**Kick-off: nine-way sealed power plug, cable half**

Truck and off-road harness builders need a circular bayonet plug that carries nine separate power circuits into an existing receptacle. They crimp and fit the wires themselves, one at a time, and must be able to take one out again. We plan 50,000 plugs a year.

**Circuits**
- One size 4: 100 A, 6 AWG, insulation 7.1 to 7.4 mm
- Two size 8: 60 A, 8 to 10 AWG, 4.8 to 6.1 mm
- Six size 12: 25 A, 12 to 14 AWG, 3.4 to 4.3 mm
- 1,500 V AC test between circuits and to the shell

**Receptacle (preliminary drawing)**
- Three 3 mm studs at 120°, 44.8 mm over their tips, on a 41.7 mm barrel. Their axes lie 8.35 mm from the seat for the plug's nose.
- Nose 36.4 mm across at its end, bore at least 32.6 mm. Keys reach 19.4 mm radius: 4 mm wide at 0°, 2.5 mm at 110° and 250°.
- Socket face 11 mm inside the nose, with a recessed mouth round each socket
- Pins 5.72, 3.61 and 2.39 mm, ±0.03. Tips 2 mm inside the nose (size 12: 3 mm).
- Centres, main key on +X: size 4 (-0.8, 0); size 8 (7.9, ±8.7); size 12 (12, 0), (-1, ±10.8), (-8.7, ±7.7), (-12, 0)
- The receptacle carries the seal between the shells.

**Use**
- At most 55 mm across, 50 mm long and 120 g, without wires
- Locks by hand within a third of a turn, with 5 N m at most, against 150 N of contact and seal drag. The user must see that it is locked.
- No rattle when uncoupled
- 100 matings
- -55 to +125 °C, outdoors on vehicles
- Watertight at 1 m depth when mated and fully wired
- Short pull on one wire at room temperature: 155 N for sizes 4 and 8, 130 N for size 12

# The design

**What the receptacle leaves open**

The receptacle fixes the pins, their positions, the nose and the studs. I have to settle how the plug is drawn home, how the pins are held, and how nine wires of different thickness are sealed. Two load cases govern. Coupling has to overcome 150 N of drag, and a single wire may be pulled with 155 N (130 N for size 12).

I measure heights from the end of the nose. The shell is 38 mm long, with a 38.7 mm barrel behind a 41.7 mm flange. The coupling ring turns on that barrel and reaches forward over the studs.

**Driving the nose onto its seat**

The ring has to push the shell through a spring, to take up tolerance, hold the studs in their detents and stop rattle. Between barrel and ring there is 1.65 mm of radial room. A round-wire coil is the first thought. With 1.3 mm wire on a 40.3 mm mean diameter, one active turn gives Gd⁴/8D³ = 77,000 × 2.86 / (8 × 65,450), or 0.4 N/mm. That can't reach 150 N in a millimetre or two of travel. A flat-wire wave spring can, so I buy one with two nested turns of 0.8 mm and three waves, ordered as 160 N at 2.05 mm height.

Its free height is 3.8 mm, so the rate is 160/1.75, about 91 N/mm. At rest it is compressed 0.9 mm and holds the ring back with 82 N. Locked, it is compressed 1.45 mm and gives 132 N. Just before locking, the studs cross a level land where it gives the full 160 N, and that is what has to push the nose home. A spring softer than 150/2.2, or 68 N/mm, would turn more easily, but it would lie flat before it overcame the drag. The ring can float 1.3 mm and the lands use 0.85 mm, so the nose could stop up to 0.45 mm short.

Each groove climbs in a plane tilted 8°, not along a helix, so a T-slot cutter can mill it in one arc with the ring tilted in an indexer. At the studs' bearing radius of 21.7 mm the ramp rises 4.1 mm over 85°. With the drop at the end, the ring moves in by about 3.8 mm in 100° of turn; 0.55 mm of that stays in the spring, so the plug moves about 3.3 mm. The stud then drops 0.3 mm into a 4 mm hole drilled through the skirt. That hole is detent, end stop and sight hole in one, and there are three of them.

For torque I take 160 N, a slope of 0.14 and friction of 0.15 on greased faces: 160 × (21.7 × 0.29 + 20.2 × 0.15) is about 1.5 N m. Twisting out of the detents is steeper; I estimate 3 N m.

Ring and shell are die cast in A380 aluminium, which suits ribs, keys and entry slots at 50,000 a year. Both get 1° of draft. Machining is kept to the working faces: bores, washer face, lands, ramps and holes on the ring; flange, barrel, rim, rear bore and grooves on the shell. A 0.5 mm stainless washer keeps the turning lip off the wave spring. A split ring of 1 mm flat spring wire, in a groove of the barrel, stops the ring from coming off.

**Holding nine pins that must come out again**

Pins moulded in place are out, since the wires are crimped first and replaced later. A sheet-metal clip in each cavity would work, but it means 450,000 more small parts a year. It would also bring live metal out to the pocket walls, where the plastic between a size 8 and a size 12 cavity is only 0.94 mm thick. I choose moulded plastic fingers.

Each pin has a collar that lands on a 2 mm floor. Fingers 8 mm long close behind it, 0.3 mm inside the collar's edge on each side. The space for the collar is wider than the opening between the fingertips, so a straight core couldn't leave a one-piece moulding. I therefore split the insert into a front insulator with stepped pockets and a retention insert with the fingers, and weld them ultrasonically round every pocket. Both are PPSU, which is tough enough to flex and takes 125 °C.

Spreading a size 4 finger by 0.3 mm strains it 1.5 × 1.2 × 0.3 / 8², about 0.8%, and somewhat more because it is curved. Under a wire pull the collar presses on a narrow step at the fingertips. Size 12 is worst: four fingers offer 2.4 mm², so 130 N gives 54 MPa against a yield of about 70 MPa. Size 8 comes to 42 MPa and size 4 to 30 MPa. The crimp barrel lies 0.05 mm inside the fingertips, so they can't fold inward.

A thin split tube pushed in along the wire lifts the fingers for release. The passages, 9.6, 7.1 and 5.1 mm at the plate, leave room for a 0.3 mm tube wall over the thickest insulation.

A split ring behind the insert passes the pull to the shell. A curved key in the shell sets the insert's angle and lets it seat one way only.

The pins are copper, cold headed, drilled for the crimp and nickel plated. At rated current they carry 3.9, 5.9 and 5.6 A/mm² for sizes 4, 8 and 12.

**Keeping water out past the wires**

Potting would seal well but ends wire replacement. Separate seals on each wire mean nine more parts for the harness maker to thread. One silicone grommet with two lips in every bore does it all. The lip bores are 5, 3.6 and 2.6 mm, so even the thinnest insulation of each size stretches them by at least 0.8 mm.

Outside, two beads are 2.1 mm larger than the shell's 35.7 mm bore. Silicone shrinks more than the shell: 300 × 10⁻⁶ × 35.7 × 75 K takes 0.8 mm at -55 °C. I allow 0.45 mm for tolerances, which leaves 0.85 mm. If the rubber takes a 30% set, (2.1 - 0.45) × 0.7 - 0.8 leaves only about 0.35 mm in the cold. A snapped-in green PPSU ring presses the grommet's shoulder down 0.4 mm and so holds its front face against the insert.

At the front, a 2 mm silicone face seal is moulded onto the primed insulator. Its holes are 85% of the pin diameters, and a small cone round each one enters the socket's mouth.

**Order of assembly**

The face seal is moulded onto the front insulator and the retention insert is welded in. This block goes into the shell from the back, followed by its split ring. The wetted grommet goes down a funnel on guide rods, and the green ring snaps in under the rim. Then come the wave spring, greased washer and greased coupling ring over the barrel, and the retaining ring into its groove. The harness maker pushes in the crimped pins and tugs each one.

**Check against the brief**

- Nine circuits, pin sizes and positions, nose and keys: met. Under mating drag the pins' tips can sit up to 0.7 mm further back (0.4 mm of play at the fingers, 0.3 mm behind the insert), so the depth of contact is to be tested.
- 55 mm across: met, 49.5 mm over the ribs.
- 50 mm long: met, 44.1 mm, or 44.4 mm with the ring pushed fully forward.
- 120 g: met, 105 g with pins.
- A third of a turn: met, 100°.
- Visible lock: met, the studs show in the holes.
- 5 N m: 1.5 N m to lock by calculation; the twist out is to be tested.
- No rattle: the ring is held back with 82 N; to be tested.
- Taking a wire out: to be tested. A 0.3 mm tube wall lifts the fingertips to 0.05 mm short of the collar's edge, so the tool may need 0.35 mm, which the passages admit.
- Wire pull: holds by calculation at nominal sizes, with a margin of only 1.3 on size 12; to be tested. A step about 0.07 mm narrower would use that margin up, so the tolerances of collar and fingertips must be settled before tooling. It is not a lasting or hot load.
- 1,500 V: to be tested. The thinnest walls are 0.94 mm between cavities and 0.88 mm from a size 8 pocket to the shell.
- Rated currents, temperature range and 1 m of water: to be tested.
- 100 matings: to be tested. I estimate 565 MPa where aluminium studs bear on the lands, or 690 MPa with steel ones. A380 starts to yield under such a contact at about 270 MPa, so the studs will flatten and wear a narrow track, and each 0.1 mm of wear costs 9 N of spring load. If the test shows that much wear, the lands need steel inserts, or the ring a harder alloy; neither is in the model.

Three weak spots remain. The spring beats the drag by only 10 N over the lands, and 0.1 mm of error in the studs' position changes its load by 9 N, so the preliminary receptacle sizes must be confirmed on hardware before tooling. A spring more than 6% weak also loses to the drag, and wave springs commonly vary by 10%, so I must order a guaranteed minimum above 150 N or a stronger spring. Cast shells can be porous, so each plug needs a leak test, and leaking shells would need impregnation. The aluminium is bare and touches stainless steel, so shell and ring still need a protective finish, and their corrosion outdoors also has to be tested.

design.py (build123d, millimetres) builds the pieces and their assembly, and ends with product, the parts list, where each made piece names the folder of its shop programs. Its other words: bodies: what moves as one, the first standing still; joins: how the copies of a body hold; joints: a tree, each at 0 in the pose drawn; flexible: thin and springy; stops: copies that meet at the end of a range; springs: their two ends; order: each copy with the way it comes from, and how far; show: about six seconds of the product at work; yearly: how many are made in a year; spec: the ratings, loads, sizes and flows of such a product; tolerances: datums, sizes and fits that matter, by piece.

FILE: design.py
"""Sealed circular plug, shell size 24: a bayonet coupling ring and nine crimp pins."""
from collections import namedtuple
from math import cos, radians, sin, tan

from build123d import *


DRAFT, CAST_R, BREAK = 1, 0.5, 0.3
SLOPE = tan(radians(DRAFT))
STANDING, HANGING = (Align.CENTER, Align.CENTER, Align.MIN), (Align.CENTER, Align.CENTER, Align.MAX)

# Pins for standard size 4, 8 and 12 sockets, with crimp barrels for 6, 8-10 and 12-14 AWG wire
Contact = namedtuple("Contact", "pin reach collar barrel length bore depth peep")
CONTACTS = {
    4: Contact(pin=5.72, reach=13, collar=9, barrel=8.3, length=18, bore=5.8, depth=13, peep=1.5),
    8: Contact(pin=3.61, reach=13, collar=6.7, barrel=6, length=18, bore=4.3, depth=12, peep=1.5),
    12: Contact(pin=2.39, reach=12, collar=4.5, barrel=3.8, length=10, bore=2.5, depth=7, peep=1),
}
COLLAR_H, PIN_BREAK, DRILL_POINT, TIP_ROUND = 1.5, 0.2, 118, 0.4  # the tip's radius is this share of the pin

# Each passage takes a release tube of 0.3 wall over the thickest wire; the fingers keep 0.2 or more from their pocket
Latch = namedtuple("Latch", "passage pocket fingers t")
LATCHES = {
    4: Latch(passage=9.6, pocket=12.2, fingers=8, t=1.2),
    8: Latch(passage=7.1, pocket=9.2, fingers=6, t=0.95),
    12: Latch(passage=5.1, pocket=7.2, fingers=4, t=0.95),
}

# Cavities, symmetric about the main key on +X
CAVITIES = {
    4: [(-0.8, 0)],
    8: [(7.9, 8.7), (7.9, -8.7)],
    12: [(12, 0), (-1, 10.8), (-8.7, 7.7), (-12, 0), (-8.7, -7.7), (-1, -10.8)],
}

# Shell; heights from its nose
BARREL_D, SHELL_H, RIM_R, RIM_BORE, RIM_BREAK = 38.7, 38, 1.2, 36.1, 0.1
NOSE_D, NOSE_H, NECK_D = 36.4, 11.5, 39  # the nose enters the size 24 receptacle
KEYS, KEY_R, KEY_Z = [(0, 4), (110, 2.5), (250, 2.5)], 19.4, 1  # angle and width of each key
FLANGE_D, FLANGE_Z, FLANGE_TOP = 41.7, 15, 16.9
NOSE_BORE = 32.6  # takes a socket insulator with 1 mm of wall round its size 8 sockets
INSERT_BORE, INSERT_Z = 34.5, 13
GUIDE_R, GUIDE_W, GUIDE_H = 16.5, 8, 8  # the key that sets the insulator, curved and too wide to pass its gate flat
GROMMET_BORE, LEAD_IN = 35.7, 0.5
CATCH_D, CATCH_Z, CATCH_TOP = 36.9, 35, 36.8  # the groove under the rim that the green ring snaps into

# Coupling ring; heights from its mouth
RING_D, RING_H, SKIRT_D, SKIRT_H = 49.5, 24, 47.6, 11
RIBS, RIB_H = 120, 0.3
RECESS_D, RECESS_Z = 43.5, 21.5
HOLE_D, HOLE_Z = 4, 8.4
RING_Z = 1  # the nose leads the ring, so that the keys meet first
RING_BORE, RING_LIP_BORE, RING_LIP_Z = 42, 39, 19.3
# Bayonet for a receptacle of 41.7 with three 3 mm studs, 44.8 over their tips, which bear 1.4 deep in the grooves
STATIONS, LOCK_ANGLE, ENTRY_D, ENTRY_W, ENTRY_H = 3, 100, 45.4, 4.6, 6
RAMP_TILT, RAMP_Z, RAMP_D, RAMP_W, RAMP_CUTTER = 8, 6.3, 45.6, 3.4, 10
LAND_FROM, LAND_TO, DETENT = -15, -5, 0.3  # the level land before each hole, in degrees, and the drop from it
LAND_Z = HOLE_Z - HOLE_D / 2 + DETENT + RAMP_W / 2
RAMP_SPAN = LOCK_ANGLE + LAND_FROM
RAMP_MID = RAMP_SPAN / 2 - LOCK_ANGLE
RAMP_PATH_R = (RAMP_D - RAMP_CUTTER) / 2

# Thrust washer, and the wave spring that drives the plug home against the drag of its contacts and seals
WASHER_D, WASHER_BORE, THRUST_T = 41.6, 39, 0.5
WAVES, WAVE_TURNS, WAVE_T, WAVE_FREE_H = 3, 2, 0.8, 3.8
WAVE_SOLID_H = WAVE_TURNS * WAVE_T
THRUST_Z = RING_Z + RING_LIP_Z - THRUST_T
RING_FLOAT = THRUST_Z - FLANGE_TOP - WAVE_SOLID_H
WAVE_PRELOAD = WAVE_FREE_H - WAVE_SOLID_H - RING_FLOAT
LOCKED_DRAW = 0.55  # how far the receptacle's studs pull the ring forward
CREST_DRAW = LOCKED_DRAW + DETENT

# Split rings; the gap is in degrees
SplitRing = namedtuple("SplitRing", "bore d t gap")
RETAINING = SplitRing(bore=37.7, d=40.9, t=1, gap=13)
RETAINER = SplitRing(bore=33.4, d=36.6, t=0.8, gap=20)
GROOVE_PLAY, INSERT_PLAY = 0.1, 0.3
RETAINING_Z = RING_Z + RECESS_Z

# Insulators and face seal
INSULATOR_D, STOP_T, PLATE_T, GATE_FLAT = 34.2, 2, 3.1, 0.5
CONE_L, FINGER_L, FINGER_BARB, FINGER_SLOT = 9, 8, 0.3, 1  # the unslotted root of each cone closes its pocket
PLAY, END_PLAY, FUNNEL_W, FUNNEL_H = 0.2, 0.4, 0.6, 1
SEAL_D, SEAL_T, CONE_H, CONE_TIP, CONE_ROOT = 32.2, 2, 1, 0.5, 1.3
SEAL_GRIP = 0.85  # a hole of the face seal is this share of its pin
WELD_W, WELD_H, WELD_OFF = 0.4, 0.15, 0.35  # the seam round each pocket, to which a moulded ridge melts down
STOP_Z = INSERT_Z + STOP_T
INSULATOR_H = STOP_T + COLLAR_H + END_PLAY + CONE_L - WELD_H
PLATE_D = INSULATOR_D + 2 * INSULATOR_H * SLOPE
PLATE_Z = INSERT_Z + INSULATOR_H + WELD_H
GROMMET_Z = PLATE_Z + PLATE_T

# Blind cores that even out the walls, mirrored about the main key
CORE_D, INSULATOR_CORE_H, GROMMET_CORE_H = 2.4, 10, 7
INSULATOR_CORES = [(13.8, 5.5), (3.8, 14.3), (-6.2, 13.2), (-14, 5.4)]
GROMMET_CORES = [(6.9, 2.3), (2.1, 6.9), (-3.8, 6.9), (-7.8, 2.8)]
PEGS, PEG_D, PEG_H = INSULATOR_CORES[1:2], 2.3, 2  # the retention insert's pegs stand in one pair of them

# Grommet; heights from its front face
GROMMET_D, GROMMET_H, BOSS_H = 32.5, 10.8, 4.3
Mouth = namedtuple("Mouth", "boss recess depth lip land")
MOUTHS = {
    4: Mouth(boss=12, recess=8.5, depth=0.9, lip=5, land=0.8),
    8: Mouth(boss=8.8, recess=6.3, depth=0.9, lip=3.6, land=0.8),
    12: Mouth(boss=0, recess=5.5, depth=1.6, lip=2.6, land=0.5),
}
LIP_GAP, LIP_H, CHAMBER_PLAY, SLEEVE_H = 1.2, 0.5, 0.6, 0.8
WAIST_D, SHOULDER_D, SHOULDER_SQUEEZE = 33, 35, 0.4
# Two beads seal in the shell, 2.1 over its bore, of which -55 C takes 0.8 and the tolerances 0.45
BEAD_D, BEAD_ZS, BEAD_W, BEAD_FOOT = 37.8, (2, 4.2), 0.4, 1.8

# Green ring
GREEN_BORE, GREEN_TOP_D, GREEN_H = 32.6, 35.9, 2.6
GREEN_D, GREEN_Z, GREEN_LEAD = 36.7, 35.2, 1  # its barb lies under the shell's rim
SHOULDER_Z = GREEN_Z - GROMMET_Z + SHOULDER_SQUEEZE

# Where the main key, the first sight hole and the retaining ring's gap point
SHELL_TURN, RING_TURN, GAP_TURN = 48, -65, -111
FLAT_TURN = -90


def turned(*points):
    """A solid of revolution about Z from (radius, height) points."""
    with BuildPart() as body:
        with BuildSketch(Plane.XZ):
            Polygon(*points, align=None)
        revolve(axis=Axis.Z)
    return body.part


def mirrored(places, z=0):
    return [(x, side * y, z) for x, y in places for side in (1, -1)]


def shell_front():
    """The as-cast stretch of the shell's half section: seat, nose and neck."""
    return [(INSERT_BORE / 2, INSERT_Z), (NOSE_BORE / 2, INSERT_Z), (NOSE_BORE / 2 + 2 * INSERT_Z * SLOPE, 0),
            (NOSE_D / 2 - BREAK, 0), (NOSE_D / 2, BREAK), (NOSE_D / 2 + NOSE_H * SLOPE, NOSE_H),
            (NECK_D / 2, NOSE_H), (NECK_D / 2 + 0.1, FLANGE_Z)]


def shell_section():
    """The finished shell's half section."""
    barrel, rim, bore = BARREL_D / 2, RIM_BORE / 2, GROMMET_BORE / 2
    inner_low, inner_high = GROMMET_Z - GROOVE_PLAY, GROMMET_Z + RETAINER.t + INSERT_PLAY
    outer_high = RETAINING_Z + RETAINING.t + GROOVE_PLAY
    with BuildSketch() as section:
        with BuildLine():
            crown = CenterArc((barrel - RIM_R, SHELL_H - RIM_R), RIM_R, 0, 90)
            Polyline(
                crown @ 1, (rim, SHELL_H - RIM_BREAK), (rim, CATCH_TOP), (CATCH_D / 2, CATCH_TOP), (CATCH_D / 2, CATCH_Z),
                (rim, CATCH_Z), (bore, CATCH_Z - LEAD_IN), (bore, inner_high), (RETAINER.d / 2, inner_high), (RETAINER.d / 2, inner_low),
                (INSERT_BORE / 2 + (inner_low - INSERT_Z) * SLOPE, inner_low), *shell_front(),
                (FLANGE_D / 2, FLANGE_Z), (FLANGE_D / 2, FLANGE_TOP), (barrel, FLANGE_TOP), (barrel, RETAINING_Z),
                (RETAINING.bore / 2, RETAINING_Z), (RETAINING.bore / 2, outer_high), (barrel, outer_high), crown @ 0)
        make_face()
    return section.sketch


def make_shell(section=None):
    section = section or shell_section()
    with BuildPart() as shell:
        with BuildSketch(Plane.XZ) as half:
            add(section)
            for corner in ((NOSE_D / 2, NOSE_H), (NECK_D / 2, FLANGE_Z)):
                fillet(half.vertices().sort_by_distance(corner)[0], CAST_R)
        revolve(axis=Axis.Z)
        for angle, width in KEYS:
            with BuildSketch(Plane.XY.offset(NOSE_H).rotated((0, 0, angle))):
                with Locations((KEY_R, 0)):
                    RectangleRounded(2, width, BREAK, align=(Align.MAX, Align.CENTER))
            extrude(amount=KEY_Z - NOSE_H, taper=DRAFT)
        with BuildSketch(Plane.XY.offset(INSERT_Z)):
            Rectangle(GUIDE_R + 1.6, GUIDE_W, align=(Align.MIN, Align.CENTER))
            Circle(GUIDE_R, mode=Mode.SUBTRACT)
        extrude(amount=GUIDE_H, taper=DRAFT)
    return shell.part


def make_ribs():
    """The band of round grip ribs, drafted toward the back."""
    with BuildPart() as band:
        for z in (SKIRT_H, RING_H):
            crest = RING_D / 2 - (z - SKIRT_H) * SLOPE
            rib = [Vector(crest - abs(side) * RIB_H, 0).rotate(Axis.Z, side * 180 / RIBS) for side in (-1, 0, 1)]
            with BuildSketch(Plane.XY.offset(z)):
                with BuildLine():
                    add([Edge.make_three_point_arc(*rib).rotate(Axis.Z, k * 360 / RIBS) for k in range(RIBS)])
                make_face()
        loft(ruled=True)
    return band.part


def make_entry():
    """The slot that lets a stud into its groove"""
    with BuildPart() as entry:
        with BuildSketch():
            with Locations((ENTRY_D / 2, 0)):
                Rectangle(4, ENTRY_W, align=(Align.MAX, Align.CENTER))
        extrude(amount=ENTRY_H, taper=DRAFT)
        fillet(entry.edges().group_by(Axis.X)[-2], CAST_R)
    return entry.part


def make_ring_body(stock=0):
    """Ribs, skirt, bores and entry slots. With stock it is the casting, whose bores are drafted."""
    top = RING_D / 2 - (RING_H - SKIRT_H) * SLOPE - RIB_H - 0.1
    bore, lip, recess = RING_BORE / 2 - stock, RING_LIP_BORE / 2 - stock, RECESS_D / 2
    draft = SLOPE if stock else 0
    ribs, entry = make_ribs(), make_entry()
    with BuildPart() as ring:
        add(ribs)
        with BuildSketch(Plane.XZ):
            Polygon((0, 0), (SKIRT_D / 2 - BREAK, 0), (SKIRT_D / 2, BREAK),
                    (SKIRT_D / 2 + SKIRT_H * SLOPE, SKIRT_H), (0, SKIRT_H), align=None)
        revolve(axis=Axis.Z)
        with BuildSketch(Plane.XZ) as hollow:
            Polygon((0, 0), (RING_BORE / 2 + LEAD_IN, 0), (bore, LEAD_IN + stock),
                    (bore - RING_LIP_Z * draft, RING_LIP_Z - stock), (lip, RING_LIP_Z - stock),
                    (lip - (RECESS_Z - RING_LIP_Z) * 3 * draft, RECESS_Z), (recess, RECESS_Z),
                    (recess + 0.1, RING_H - 0.2), (recess + BREAK, RING_H), (0, RING_H), align=None)
            fillet(hollow.vertices().sort_by_distance((recess, RECESS_Z))[0], CAST_R)
            Polygon((top, RING_H), (top + 1, RING_H - 1), (top + 1, RING_H), align=None)  # chamfer over the ribs' ends
        revolve(axis=Axis.Z, mode=Mode.SUBTRACT)
        with PolarLocations(0, STATIONS, -LOCK_ANGLE):
            add(entry, mode=Mode.SUBTRACT)
    return ring.part


def make_groove(plane, start, end):
    """A stretch of a bayonet groove, between two angles in a plane"""
    with BuildPart() as groove:
        with BuildSketch(plane):
            SlotArc(Edge.make_circle(RAMP_PATH_R, start_angle=start, end_angle=end), RAMP_CUTTER)
        extrude(amount=RAMP_W / 2, both=True)
    return groove.part


def make_coupling_ring():
    """Each right-hand ramp lies in a tilted plane, and eases off into a level land on which the stud bears square."""
    ramp = make_groove(Plane(Pos(0, 0, RAMP_Z) * Rot(RAMP_TILT, 0, 0)), -RAMP_SPAN / 2, RAMP_SPAN / 2)
    body, land = make_ring_body(), make_groove(Plane.XY.offset(LAND_Z), LAND_FROM, LAND_TO)
    with BuildPart() as ring:
        add(body)
        with PolarLocations(0, STATIONS, RAMP_MID):
            add(ramp, mode=Mode.SUBTRACT)
        with PolarLocations(0, STATIONS):
            add(land, mode=Mode.SUBTRACT)
        # Each stud drops off its land into a hole that is its detent, end stop and sight hole
        with Locations((0, 0, HOLE_Z)), PolarLocations(RAMP_D / 2, STATIONS):
            Cylinder(HOLE_D / 2, 6, rotation=(0, 90, 0), mode=Mode.SUBTRACT)
    return ring.part


def make_split_ring(size):
    """Flat wire coiled on edge, with its gap on +X."""
    with BuildPart() as ring:
        with BuildSketch(Plane.XZ.rotated((0, 0, size.gap / 2))):
            with Locations((size.bore / 2, 0)):
                Rectangle((size.d - size.bore) / 2, size.t, align=Align.MIN)
        revolve(axis=Axis.Z, revolution_arc=360 - size.gap)
    return ring.part


def make_retaining_ring():
    return make_split_ring(RETAINING)


def make_insert_retainer():
    return make_split_ring(RETAINER)


def make_wave_spring():
    """At its free height, with its nested turns drawn as one"""
    swing = (WAVE_FREE_H - WAVE_SOLID_H) / 2
    turns = [radians(a) for a in range(0, 360, 6)]
    rims = [[(d / 2 * cos(a), d / 2 * sin(a), swing * (1 - cos(WAVES * a))) for a in turns] for d in (WASHER_BORE, WASHER_D)]
    with BuildPart() as spring:
        extrude(Face.make_surface_from_curves(*(Edge.make_spline(rim, periodic=True) for rim in rims)), WAVE_SOLID_H, dir=(0, 0, 1))
    return spring.part


def make_thrust_washer():
    with BuildPart() as washer:
        with BuildSketch():
            Circle(WASHER_D / 2)
            Circle(WASHER_BORE / 2, mode=Mode.SUBTRACT)
        extrude(amount=THRUST_T)
    return washer.part


def make_pocket(size):
    """Room for one cone of fingers; its floor stops the pin's collar."""
    hole, mouth = (CONTACTS[size].pin + PLAY) / 2, LATCHES[size].pocket / 2
    return turned((0, 0), (hole, 0), (hole + STOP_T * SLOPE, STOP_T - BREAK), (hole + BREAK, STOP_T), (mouth - PLAY / 2, STOP_T),
                  (mouth, INSULATOR_H), (0, INSULATOR_H))


def make_core(depth):
    return turned((0, -depth), (CORE_D / 2 - depth * SLOPE, -depth), (CORE_D / 2, 0), (0, 0))


def make_front_insulator():
    core = make_core(INSULATOR_CORE_H)
    with BuildPart() as insulator:
        Cone(INSULATOR_D / 2, PLATE_D / 2, INSULATOR_H, align=STANDING)
        chamfer(insulator.edges().sort_by(Axis.Z)[0], BREAK)
        split(bisect_by=Plane((GATE_FLAT - INSULATOR_D / 2, 0, 0), z_dir=(1, 0, SLOPE)))
        with Locations(*mirrored(INSULATOR_CORES, INSULATOR_H)):
            add(core, mode=Mode.SUBTRACT)
        for size, places in CAVITIES.items():
            pocket = make_pocket(size)
            with Locations(*places):
                add(pocket, mode=Mode.SUBTRACT)
        with BuildSketch():  # keyway
            Rectangle(GUIDE_R + 2, GUIDE_W + PLAY, align=(Align.MIN, Align.CENTER))
            Circle(GUIDE_R - PLAY / 2, mode=Mode.SUBTRACT)
        extrude(amount=GUIDE_H + 0.5, taper=DRAFT, mode=Mode.SUBTRACT)
    return insulator.part


def make_passage(size):
    """Funnel and narrowing bore of one cone of fingers."""
    root, tip = LATCHES[size].passage / 2, CONTACTS[size].collar / 2 - FINGER_BARB
    return turned((0, -CONE_L), (tip, -CONE_L), (root, 0), (root + (PLATE_T - FUNNEL_H) * SLOPE, PLATE_T - FUNNEL_H),
                  (root + FUNNEL_W, PLATE_T), (0, PLATE_T))


def make_fingers(size):
    """A slotted cone that the collar spreads, and that springs shut behind it; the slots end round."""
    latch = LATCHES[size]
    with BuildPart() as fingers:
        Cone(CONTACTS[size].collar / 2 - FINGER_BARB + latch.t, latch.passage / 2 + latch.t, CONE_L, align=HANGING)
        for k in range(latch.fingers):
            with BuildSketch(Plane.YZ.rotated((0, 0, 360 * k / latch.fingers))) as slot:
                with Locations((0, -CONE_L)):
                    Trapezoid(FINGER_SLOT + 2 * FINGER_L * SLOPE, FINGER_L, 90 - DRAFT, align=(Align.CENTER, Align.MIN))
                fillet(slot.vertices().group_by(Axis.Y)[-1], 0.4 * FINGER_SLOT)
            extrude(amount=latch.pocket, mode=Mode.SUBTRACT)
    return fingers.part


def make_seam(size, foot, top, height):
    """The ring round one cone that is welded to the front insulator."""
    r = LATCHES[size].pocket / 2 + WELD_OFF
    return turned((r - foot / 2, 0), (r - top / 2, -height), (r + top / 2, -height), (r + foot / 2, 0))


def make_retention_insert(seam=(WELD_W, WELD_W, WELD_H)):
    r = PEG_D / 2
    peg = turned((0, -PEG_H), (r - BREAK, -PEG_H), (r - PEG_H * SLOPE, BREAK - PEG_H), (r, 0), (0, 0))
    with BuildPart() as insert:
        Cone(PLATE_D / 2, PLATE_D / 2 - PLATE_T * SLOPE, PLATE_T, align=STANDING)
        split(bisect_by=Plane((GATE_FLAT - PLATE_D / 2, 0, 0), z_dir=(1, 0, -SLOPE)))
        with Locations(*mirrored(PEGS)):
            add(peg)
        for size, places in CAVITIES.items():
            fingers, weld, passage = make_fingers(size), make_seam(size, *seam), make_passage(size)
            with Locations(*places):
                add([fingers, weld])
                add(passage, mode=Mode.SUBTRACT)
    return insert.part


def make_seal_hole(size):
    """Grips the pin, behind a lead-in."""
    pin = CONTACTS[size].pin / 2
    grip, lead = pin * SEAL_GRIP, pin + PLAY / 2
    return turned((0, -CONE_H), (grip, -CONE_H), (grip, SEAL_T - LEAD_IN), (lead, SEAL_T), (0, SEAL_T))


def make_face_seal():
    """A disc moulded onto the front insulator, with a cone for the mouth of each socket."""
    with BuildPart() as seal:
        Cylinder(SEAL_D / 2, SEAL_T, align=STANDING)
        for size, places in CAVITIES.items():
            r, hole = CONTACTS[size].pin / 2, make_seal_hole(size)
            with Locations(*places):
                Cone(r + CONE_TIP, r + CONE_ROOT, CONE_H, align=HANGING)
                add(hole, mode=Mode.SUBTRACT)
    return seal.part


def mouth_z(size):
    """Height of the floor of a recessed mouth in the grommet."""
    m = MOUTHS[size]
    return GROMMET_H + (BOSS_H if m.boss else 0) - m.depth


def make_wire_bore(size):
    """Chamber for the crimp barrel, two sealing lips and the recessed mouth."""
    m, z = MOUTHS[size], mouth_z(size)
    chamber, lip = (CONTACTS[size].barrel + CHAMBER_PLAY) / 2, m.lip / 2
    inner = z - m.land - LIP_GAP
    return turned(
        (0, -SLEEVE_H), (chamber, -SLEEVE_H), (chamber, inner - m.land - (chamber - lip)), (lip, inner - m.land),
        (lip, inner), (lip + LIP_H, inner + LIP_H), (lip + LIP_H, z - m.land - LIP_H), (lip, z - m.land),
        (lip, z), (m.recess / 2, z), (m.recess / 2, z + m.depth), (0, z + m.depth))


def make_grommet():
    waist = WAIST_D / 2
    bead = [(waist, -BEAD_FOOT / 2), (BEAD_D / 2, -BEAD_W / 2), (BEAD_D / 2, BEAD_W / 2), (waist, BEAD_FOOT / 2)]
    core = make_core(GROMMET_CORE_H)
    with BuildPart() as grommet:
        with BuildSketch(Plane.XZ):
            Polygon((0, 0), (waist, 0), *[(r, z + dz) for z in BEAD_ZS for r, dz in bead], (waist, SHOULDER_Z - 1),
                    (SHOULDER_D / 2, SHOULDER_Z - 0.4), (SHOULDER_D / 2, SHOULDER_Z), (GROMMET_D / 2, SHOULDER_Z),
                    (GROMMET_D / 2, GROMMET_H), (0, GROMMET_H), align=None)
        revolve(axis=Axis.Z)
        with Locations(*mirrored(GROMMET_CORES)):
            add(core, rotation=(180, 0, 0), mode=Mode.SUBTRACT)
        for size, places in CAVITIES.items():
            funnel, bore = LATCHES[size].passage / 2 + FUNNEL_W, make_wire_bore(size)
            with Locations(*places):
                if MOUTHS[size].boss:
                    with Locations((0, 0, GROMMET_H)):
                        Cylinder(MOUTHS[size].boss / 2, BOSS_H, align=STANDING)
                # A sleeve in each funnel lines the bores up and parts the cavities
                Cone(funnel - FUNNEL_W * SLEEVE_H / FUNNEL_H, funnel, SLEEVE_H, align=HANGING)
                add(bore, mode=Mode.SUBTRACT)
    return grommet.part

def make_green_ring():
    bore, top, barb = GREEN_BORE / 2, GREEN_TOP_D / 2, CATCH_TOP - GREEN_Z
    with BuildPart() as ring:
        with BuildSketch(Plane.XZ):
            Polygon((bore, 0), (top, 0), (GREEN_D / 2, GREEN_LEAD), (GREEN_D / 2, barb), (top, barb),
                    (top, GREEN_H), (bore + GREEN_H * SLOPE, GREEN_H), align=None)
        revolve(axis=Axis.Z)
        split(bisect_by=Plane.YZ.offset(GATE_FLAT - GREEN_D / 2))
    return ring.part


def pin_outline(size):
    """Half section of a pin without its crimp bore, from the tip round to the back; the collar's front is at 0."""
    c = CONTACTS[size]
    pin, collar, barrel = c.pin / 2, c.collar / 2, c.barrel / 2
    return [(0, -c.reach), (pin, -c.reach), (pin, -PIN_BREAK), (pin + PIN_BREAK, 0), (collar - PIN_BREAK, 0), (collar, PIN_BREAK),
            (collar, COLLAR_H), (barrel, COLLAR_H), (barrel, c.length), (0, c.length)]


def peep_z(size):
    """Height of the hole that shows the wire is right home."""
    c = CONTACTS[size]
    return c.length - c.depth + c.peep


def make_pin(size):
    c = CONTACTS[size]
    bore, floor = c.bore / 2, c.length - c.depth
    with BuildPart() as pin:
        with BuildSketch(Plane.XZ) as section:
            Polygon(*pin_outline(size), align=None)
            fillet(section.vertices().group_by(Axis.Y)[0].sort_by(Axis.X)[-1], TIP_ROUND * c.pin)
            Polygon((0, floor - bore / tan(radians(DRILL_POINT / 2))), (bore, floor), (bore, c.length - PIN_BREAK),
                    (bore + PIN_BREAK, c.length), (0, c.length), align=None, mode=Mode.SUBTRACT)
        revolve(axis=Axis.Z)
        with BuildSketch(Plane.YZ):
            with Locations((0, peep_z(size))):
                Circle(c.peep / 2)
        extrude(amount=c.barrel, mode=Mode.SUBTRACT)
    return pin.part


def make_size_4_pin():
    return make_pin(4)


def make_size_8_pin():
    return make_pin(8)


def make_size_12_pin():
    return make_pin(12)


if __name__ == "__main__":
    keyed = Rot(0, 0, SHELL_TURN)
    pin_4, pin_8, pin_12 = make_size_4_pin(), make_size_8_pin(), make_size_12_pin()
    assembly = Compound(children=[
        keyed * make_shell(),  # Shell-1
        keyed * Pos(0, 0, INSERT_Z - SEAL_T) * make_face_seal(),  # Face seal-1
        keyed * Pos(0, 0, INSERT_Z) * make_front_insulator(),  # Front insulator-1
        keyed * Pos(0, 0, PLATE_Z) * make_retention_insert(),  # Retention insert-1
        keyed * Location((0, 0, GROMMET_Z), 180) * make_insert_retainer(),  # Insert retainer-1
        keyed * Pos(0, 0, GROMMET_Z) * make_grommet(),  # Grommet-1
        Location((0, 0, GREEN_Z), FLAT_TURN) * make_green_ring(),  # Green ring-1
        # The wave spring is drawn free, so it reaches into the flange and the thrust washer by its preload
        Pos(0, 0, FLANGE_TOP - WAVE_PRELOAD / 2) * make_wave_spring(),  # Wave spring-1
        Pos(0, 0, THRUST_Z) * make_thrust_washer(),  # Thrust washer-1
        Location((0, 0, RING_Z), RING_TURN) * make_coupling_ring(),  # Coupling ring-1
        Location((0, 0, RETAINING_Z), GAP_TURN) * make_retaining_ring(),  # Retaining ring-1
        *[keyed * Pos(x, y, STOP_Z) * pin_4 for x, y in CAVITIES[4]],  # Size 4 pin
        *[keyed * Pos(x, y, STOP_Z) * pin_8 for x, y in CAVITIES[8]],  # Size 8 pin
        *[keyed * Pos(x, y, STOP_Z) * pin_12 for x, y in CAVITIES[12]],  # Size 12 pin
    ])

PINS = [f"Size {size} pin-{k + 1}" for size, places in CAVITIES.items() for k in range(len(places))]
UP, DOWN = [0, 0, 1], [0, 0, -1]
SPRING_STEEL = {"material": "stainless spring steel 301", "finish": "stainless steel"}
SILICONE = {"material": "silicone", "finish": "#c23a20 rubber"}
INSULATION = {"material": "PPSU", "finish": "black plastic"}
product = {
    "name": "Sealed circular connector plug, size 24, nine pins",
    "yearly": 50000,
    "pieces": {
        "Shell": {"folder": "shell", "material": "aluminium A380", "finish": "aluminium"},
        "Coupling ring": {"folder": "coupling_ring", "material": "aluminium A380", "finish": "aluminium"},
        "Retaining ring": {"folder": "retaining_ring", **SPRING_STEEL},
        "Insert retainer": {"folder": "insert_retainer", **SPRING_STEEL},
        "Wave spring": {"bought": "nested wave spring 41.6 x 39 x 3.8, 17-7PH, 2 turns of 0.8, 3 waves, 160 N at 2.05",
                        "finish": "stainless steel", "flexible": True},
        "Thrust washer": {"folder": "thrust_washer", **SPRING_STEEL},
        "Grommet": {"folder": "grommet", **SILICONE},
        "Face seal": {"folder": "face_seal", **SILICONE},
        "Green ring": {"folder": "green_ring", "material": "PPSU", "finish": "#84c79c plastic"},
        "Retention insert": {"folder": "retention_insert", **INSULATION},
        "Front insulator": {"folder": "front_insulator", **INSULATION},
        **{f"Size {size} pin": {"folder": f"pin_{size}", "material": "copper", "finish": "nickel"} for size in CONTACTS},
    },
    "bodies": {"shell": ["Shell-1"], "washer": ["Thrust washer-1"], "ring": ["Coupling ring-1"]},
    "joins": [
        ["Retention insert-1", "Front insulator-1", "weld"],  # ultrasonic
        ["Face seal-1", "Front insulator-1", "overmould"],  # on a primed face, so that it is bonded all over
        ["Insert retainer-1", "Shell-1", "snap"],
        ["Green ring-1", "Shell-1", "snap"],
        ["Retaining ring-1", "Shell-1", "snap"],
        *[[pin, "Retention insert-1", "snap"] for pin in PINS],
    ],
    "joints": [
        # The thrust washer is not keyed, and may also turn with the ring
        {"name": "draw", "type": "slide", "on": "shell", "moves": "washer", "at": [0, 0, THRUST_Z], "axis": DOWN, "range": [0, RING_FLOAT]},
        # Uncoupled, the ring turns all round; on a receptacle the studs end its turn at the lock angle
        {"name": "lock", "type": "hinge", "on": "washer", "moves": "ring", "at": [0, 0, THRUST_Z], "axis": DOWN},
    ],
    # The other end of the draw is where the wave spring lies flat on the flange
    "stops": [{"joint": "draw", "at": 0, "between": ["Coupling ring-1", "Retaining ring-1"]}],
    "springs": [{"copy": "Wave spring-1", "from": ["shell", [0, 0, FLANGE_TOP]], "to": ["washer", [0, 0, THRUST_Z]]}],
    "order": [
        {"put": ["Shell-1"]},
        {"group": "insert", "steps": [
            {"put": ["Front insulator-1"]},
            {"put": ["Face seal-1"], "from": DOWN, "travel": 10},
            {"put": ["Retention insert-1"], "from": UP, "travel": 15}]},
        {"put": ["@insert"], "from": UP, "travel": 35},
        # The retainer is closed up and pushed down a thin sleeve, past the green ring's groove
        {"put": ["Insert retainer-1"], "from": UP, "travel": 15},
        # The grommet is wetted and goes down a funnel that covers rim and groove, on guide rods in both size 8 cavities
        {"put": ["Grommet-1"], "from": UP, "travel": 15},
        {"put": ["Green ring-1"], "from": UP, "travel": 12},
        {"put": ["Wave spring-1"], "from": UP, "travel": 30},
        {"put": ["Thrust washer-1"], "from": UP, "travel": 30},
        # Ramps, detents, keys, the ring's lip and both faces of the thrust washer get PTFE grease for -55 to 150 C
        {"put": ["Coupling ring-1"], "from": UP, "travel": 48},
        {"put": ["Retaining ring-1"], "from": UP, "travel": 25},
        # The harness maker crimps a wire to each pin before it goes in
        {"put": PINS, "from": UP, "travel": 45},
    ],
    "tolerances": {
        "Shell": {"features": [{"at": [GROMMET_BORE / 2, 0, GROMMET_Z + BEAD_ZS[0]], "size": "H9", "ra": 0.8}]},
        **{f"Size {size} pin": {"features": [{"at": [c.pin / 2, 0, -c.reach / 2], "size": [-0.03, 0.03]}]} for size, c in CONTACTS.items()},
    },
    # It is watertight only with all nine wires in and locked on a receptacle, which holds the seal between the shells
    # The loads are short proof pulls on the wires, not lasting ones
    "spec": {"size": [49.5, 49.5, 44], "grams": 105, "ip": 67, "use": "vehicle, outdoor", "celsius": [-55, 125],
             "loads": [{"on": f"Size {size} pin-1", "newtons": pull, "way": UP} for size, pull in ((4, 155), (8, 155), (12, 130))]},
    "show": [
        {"move": {"lock": 80}, "seconds": 1.5},
        {"move": {"lock": 96, "draw": CREST_DRAW}, "seconds": 0.7},
        {"move": {"lock": LOCK_ANGLE, "draw": LOCKED_DRAW}, "seconds": 0.3},
        {"seconds": 1},
        {"move": {"lock": 96, "draw": CREST_DRAW}, "seconds": 0.5},
        {"move": {"lock": 0, "draw": 0}, "seconds": 2},
    ],
}
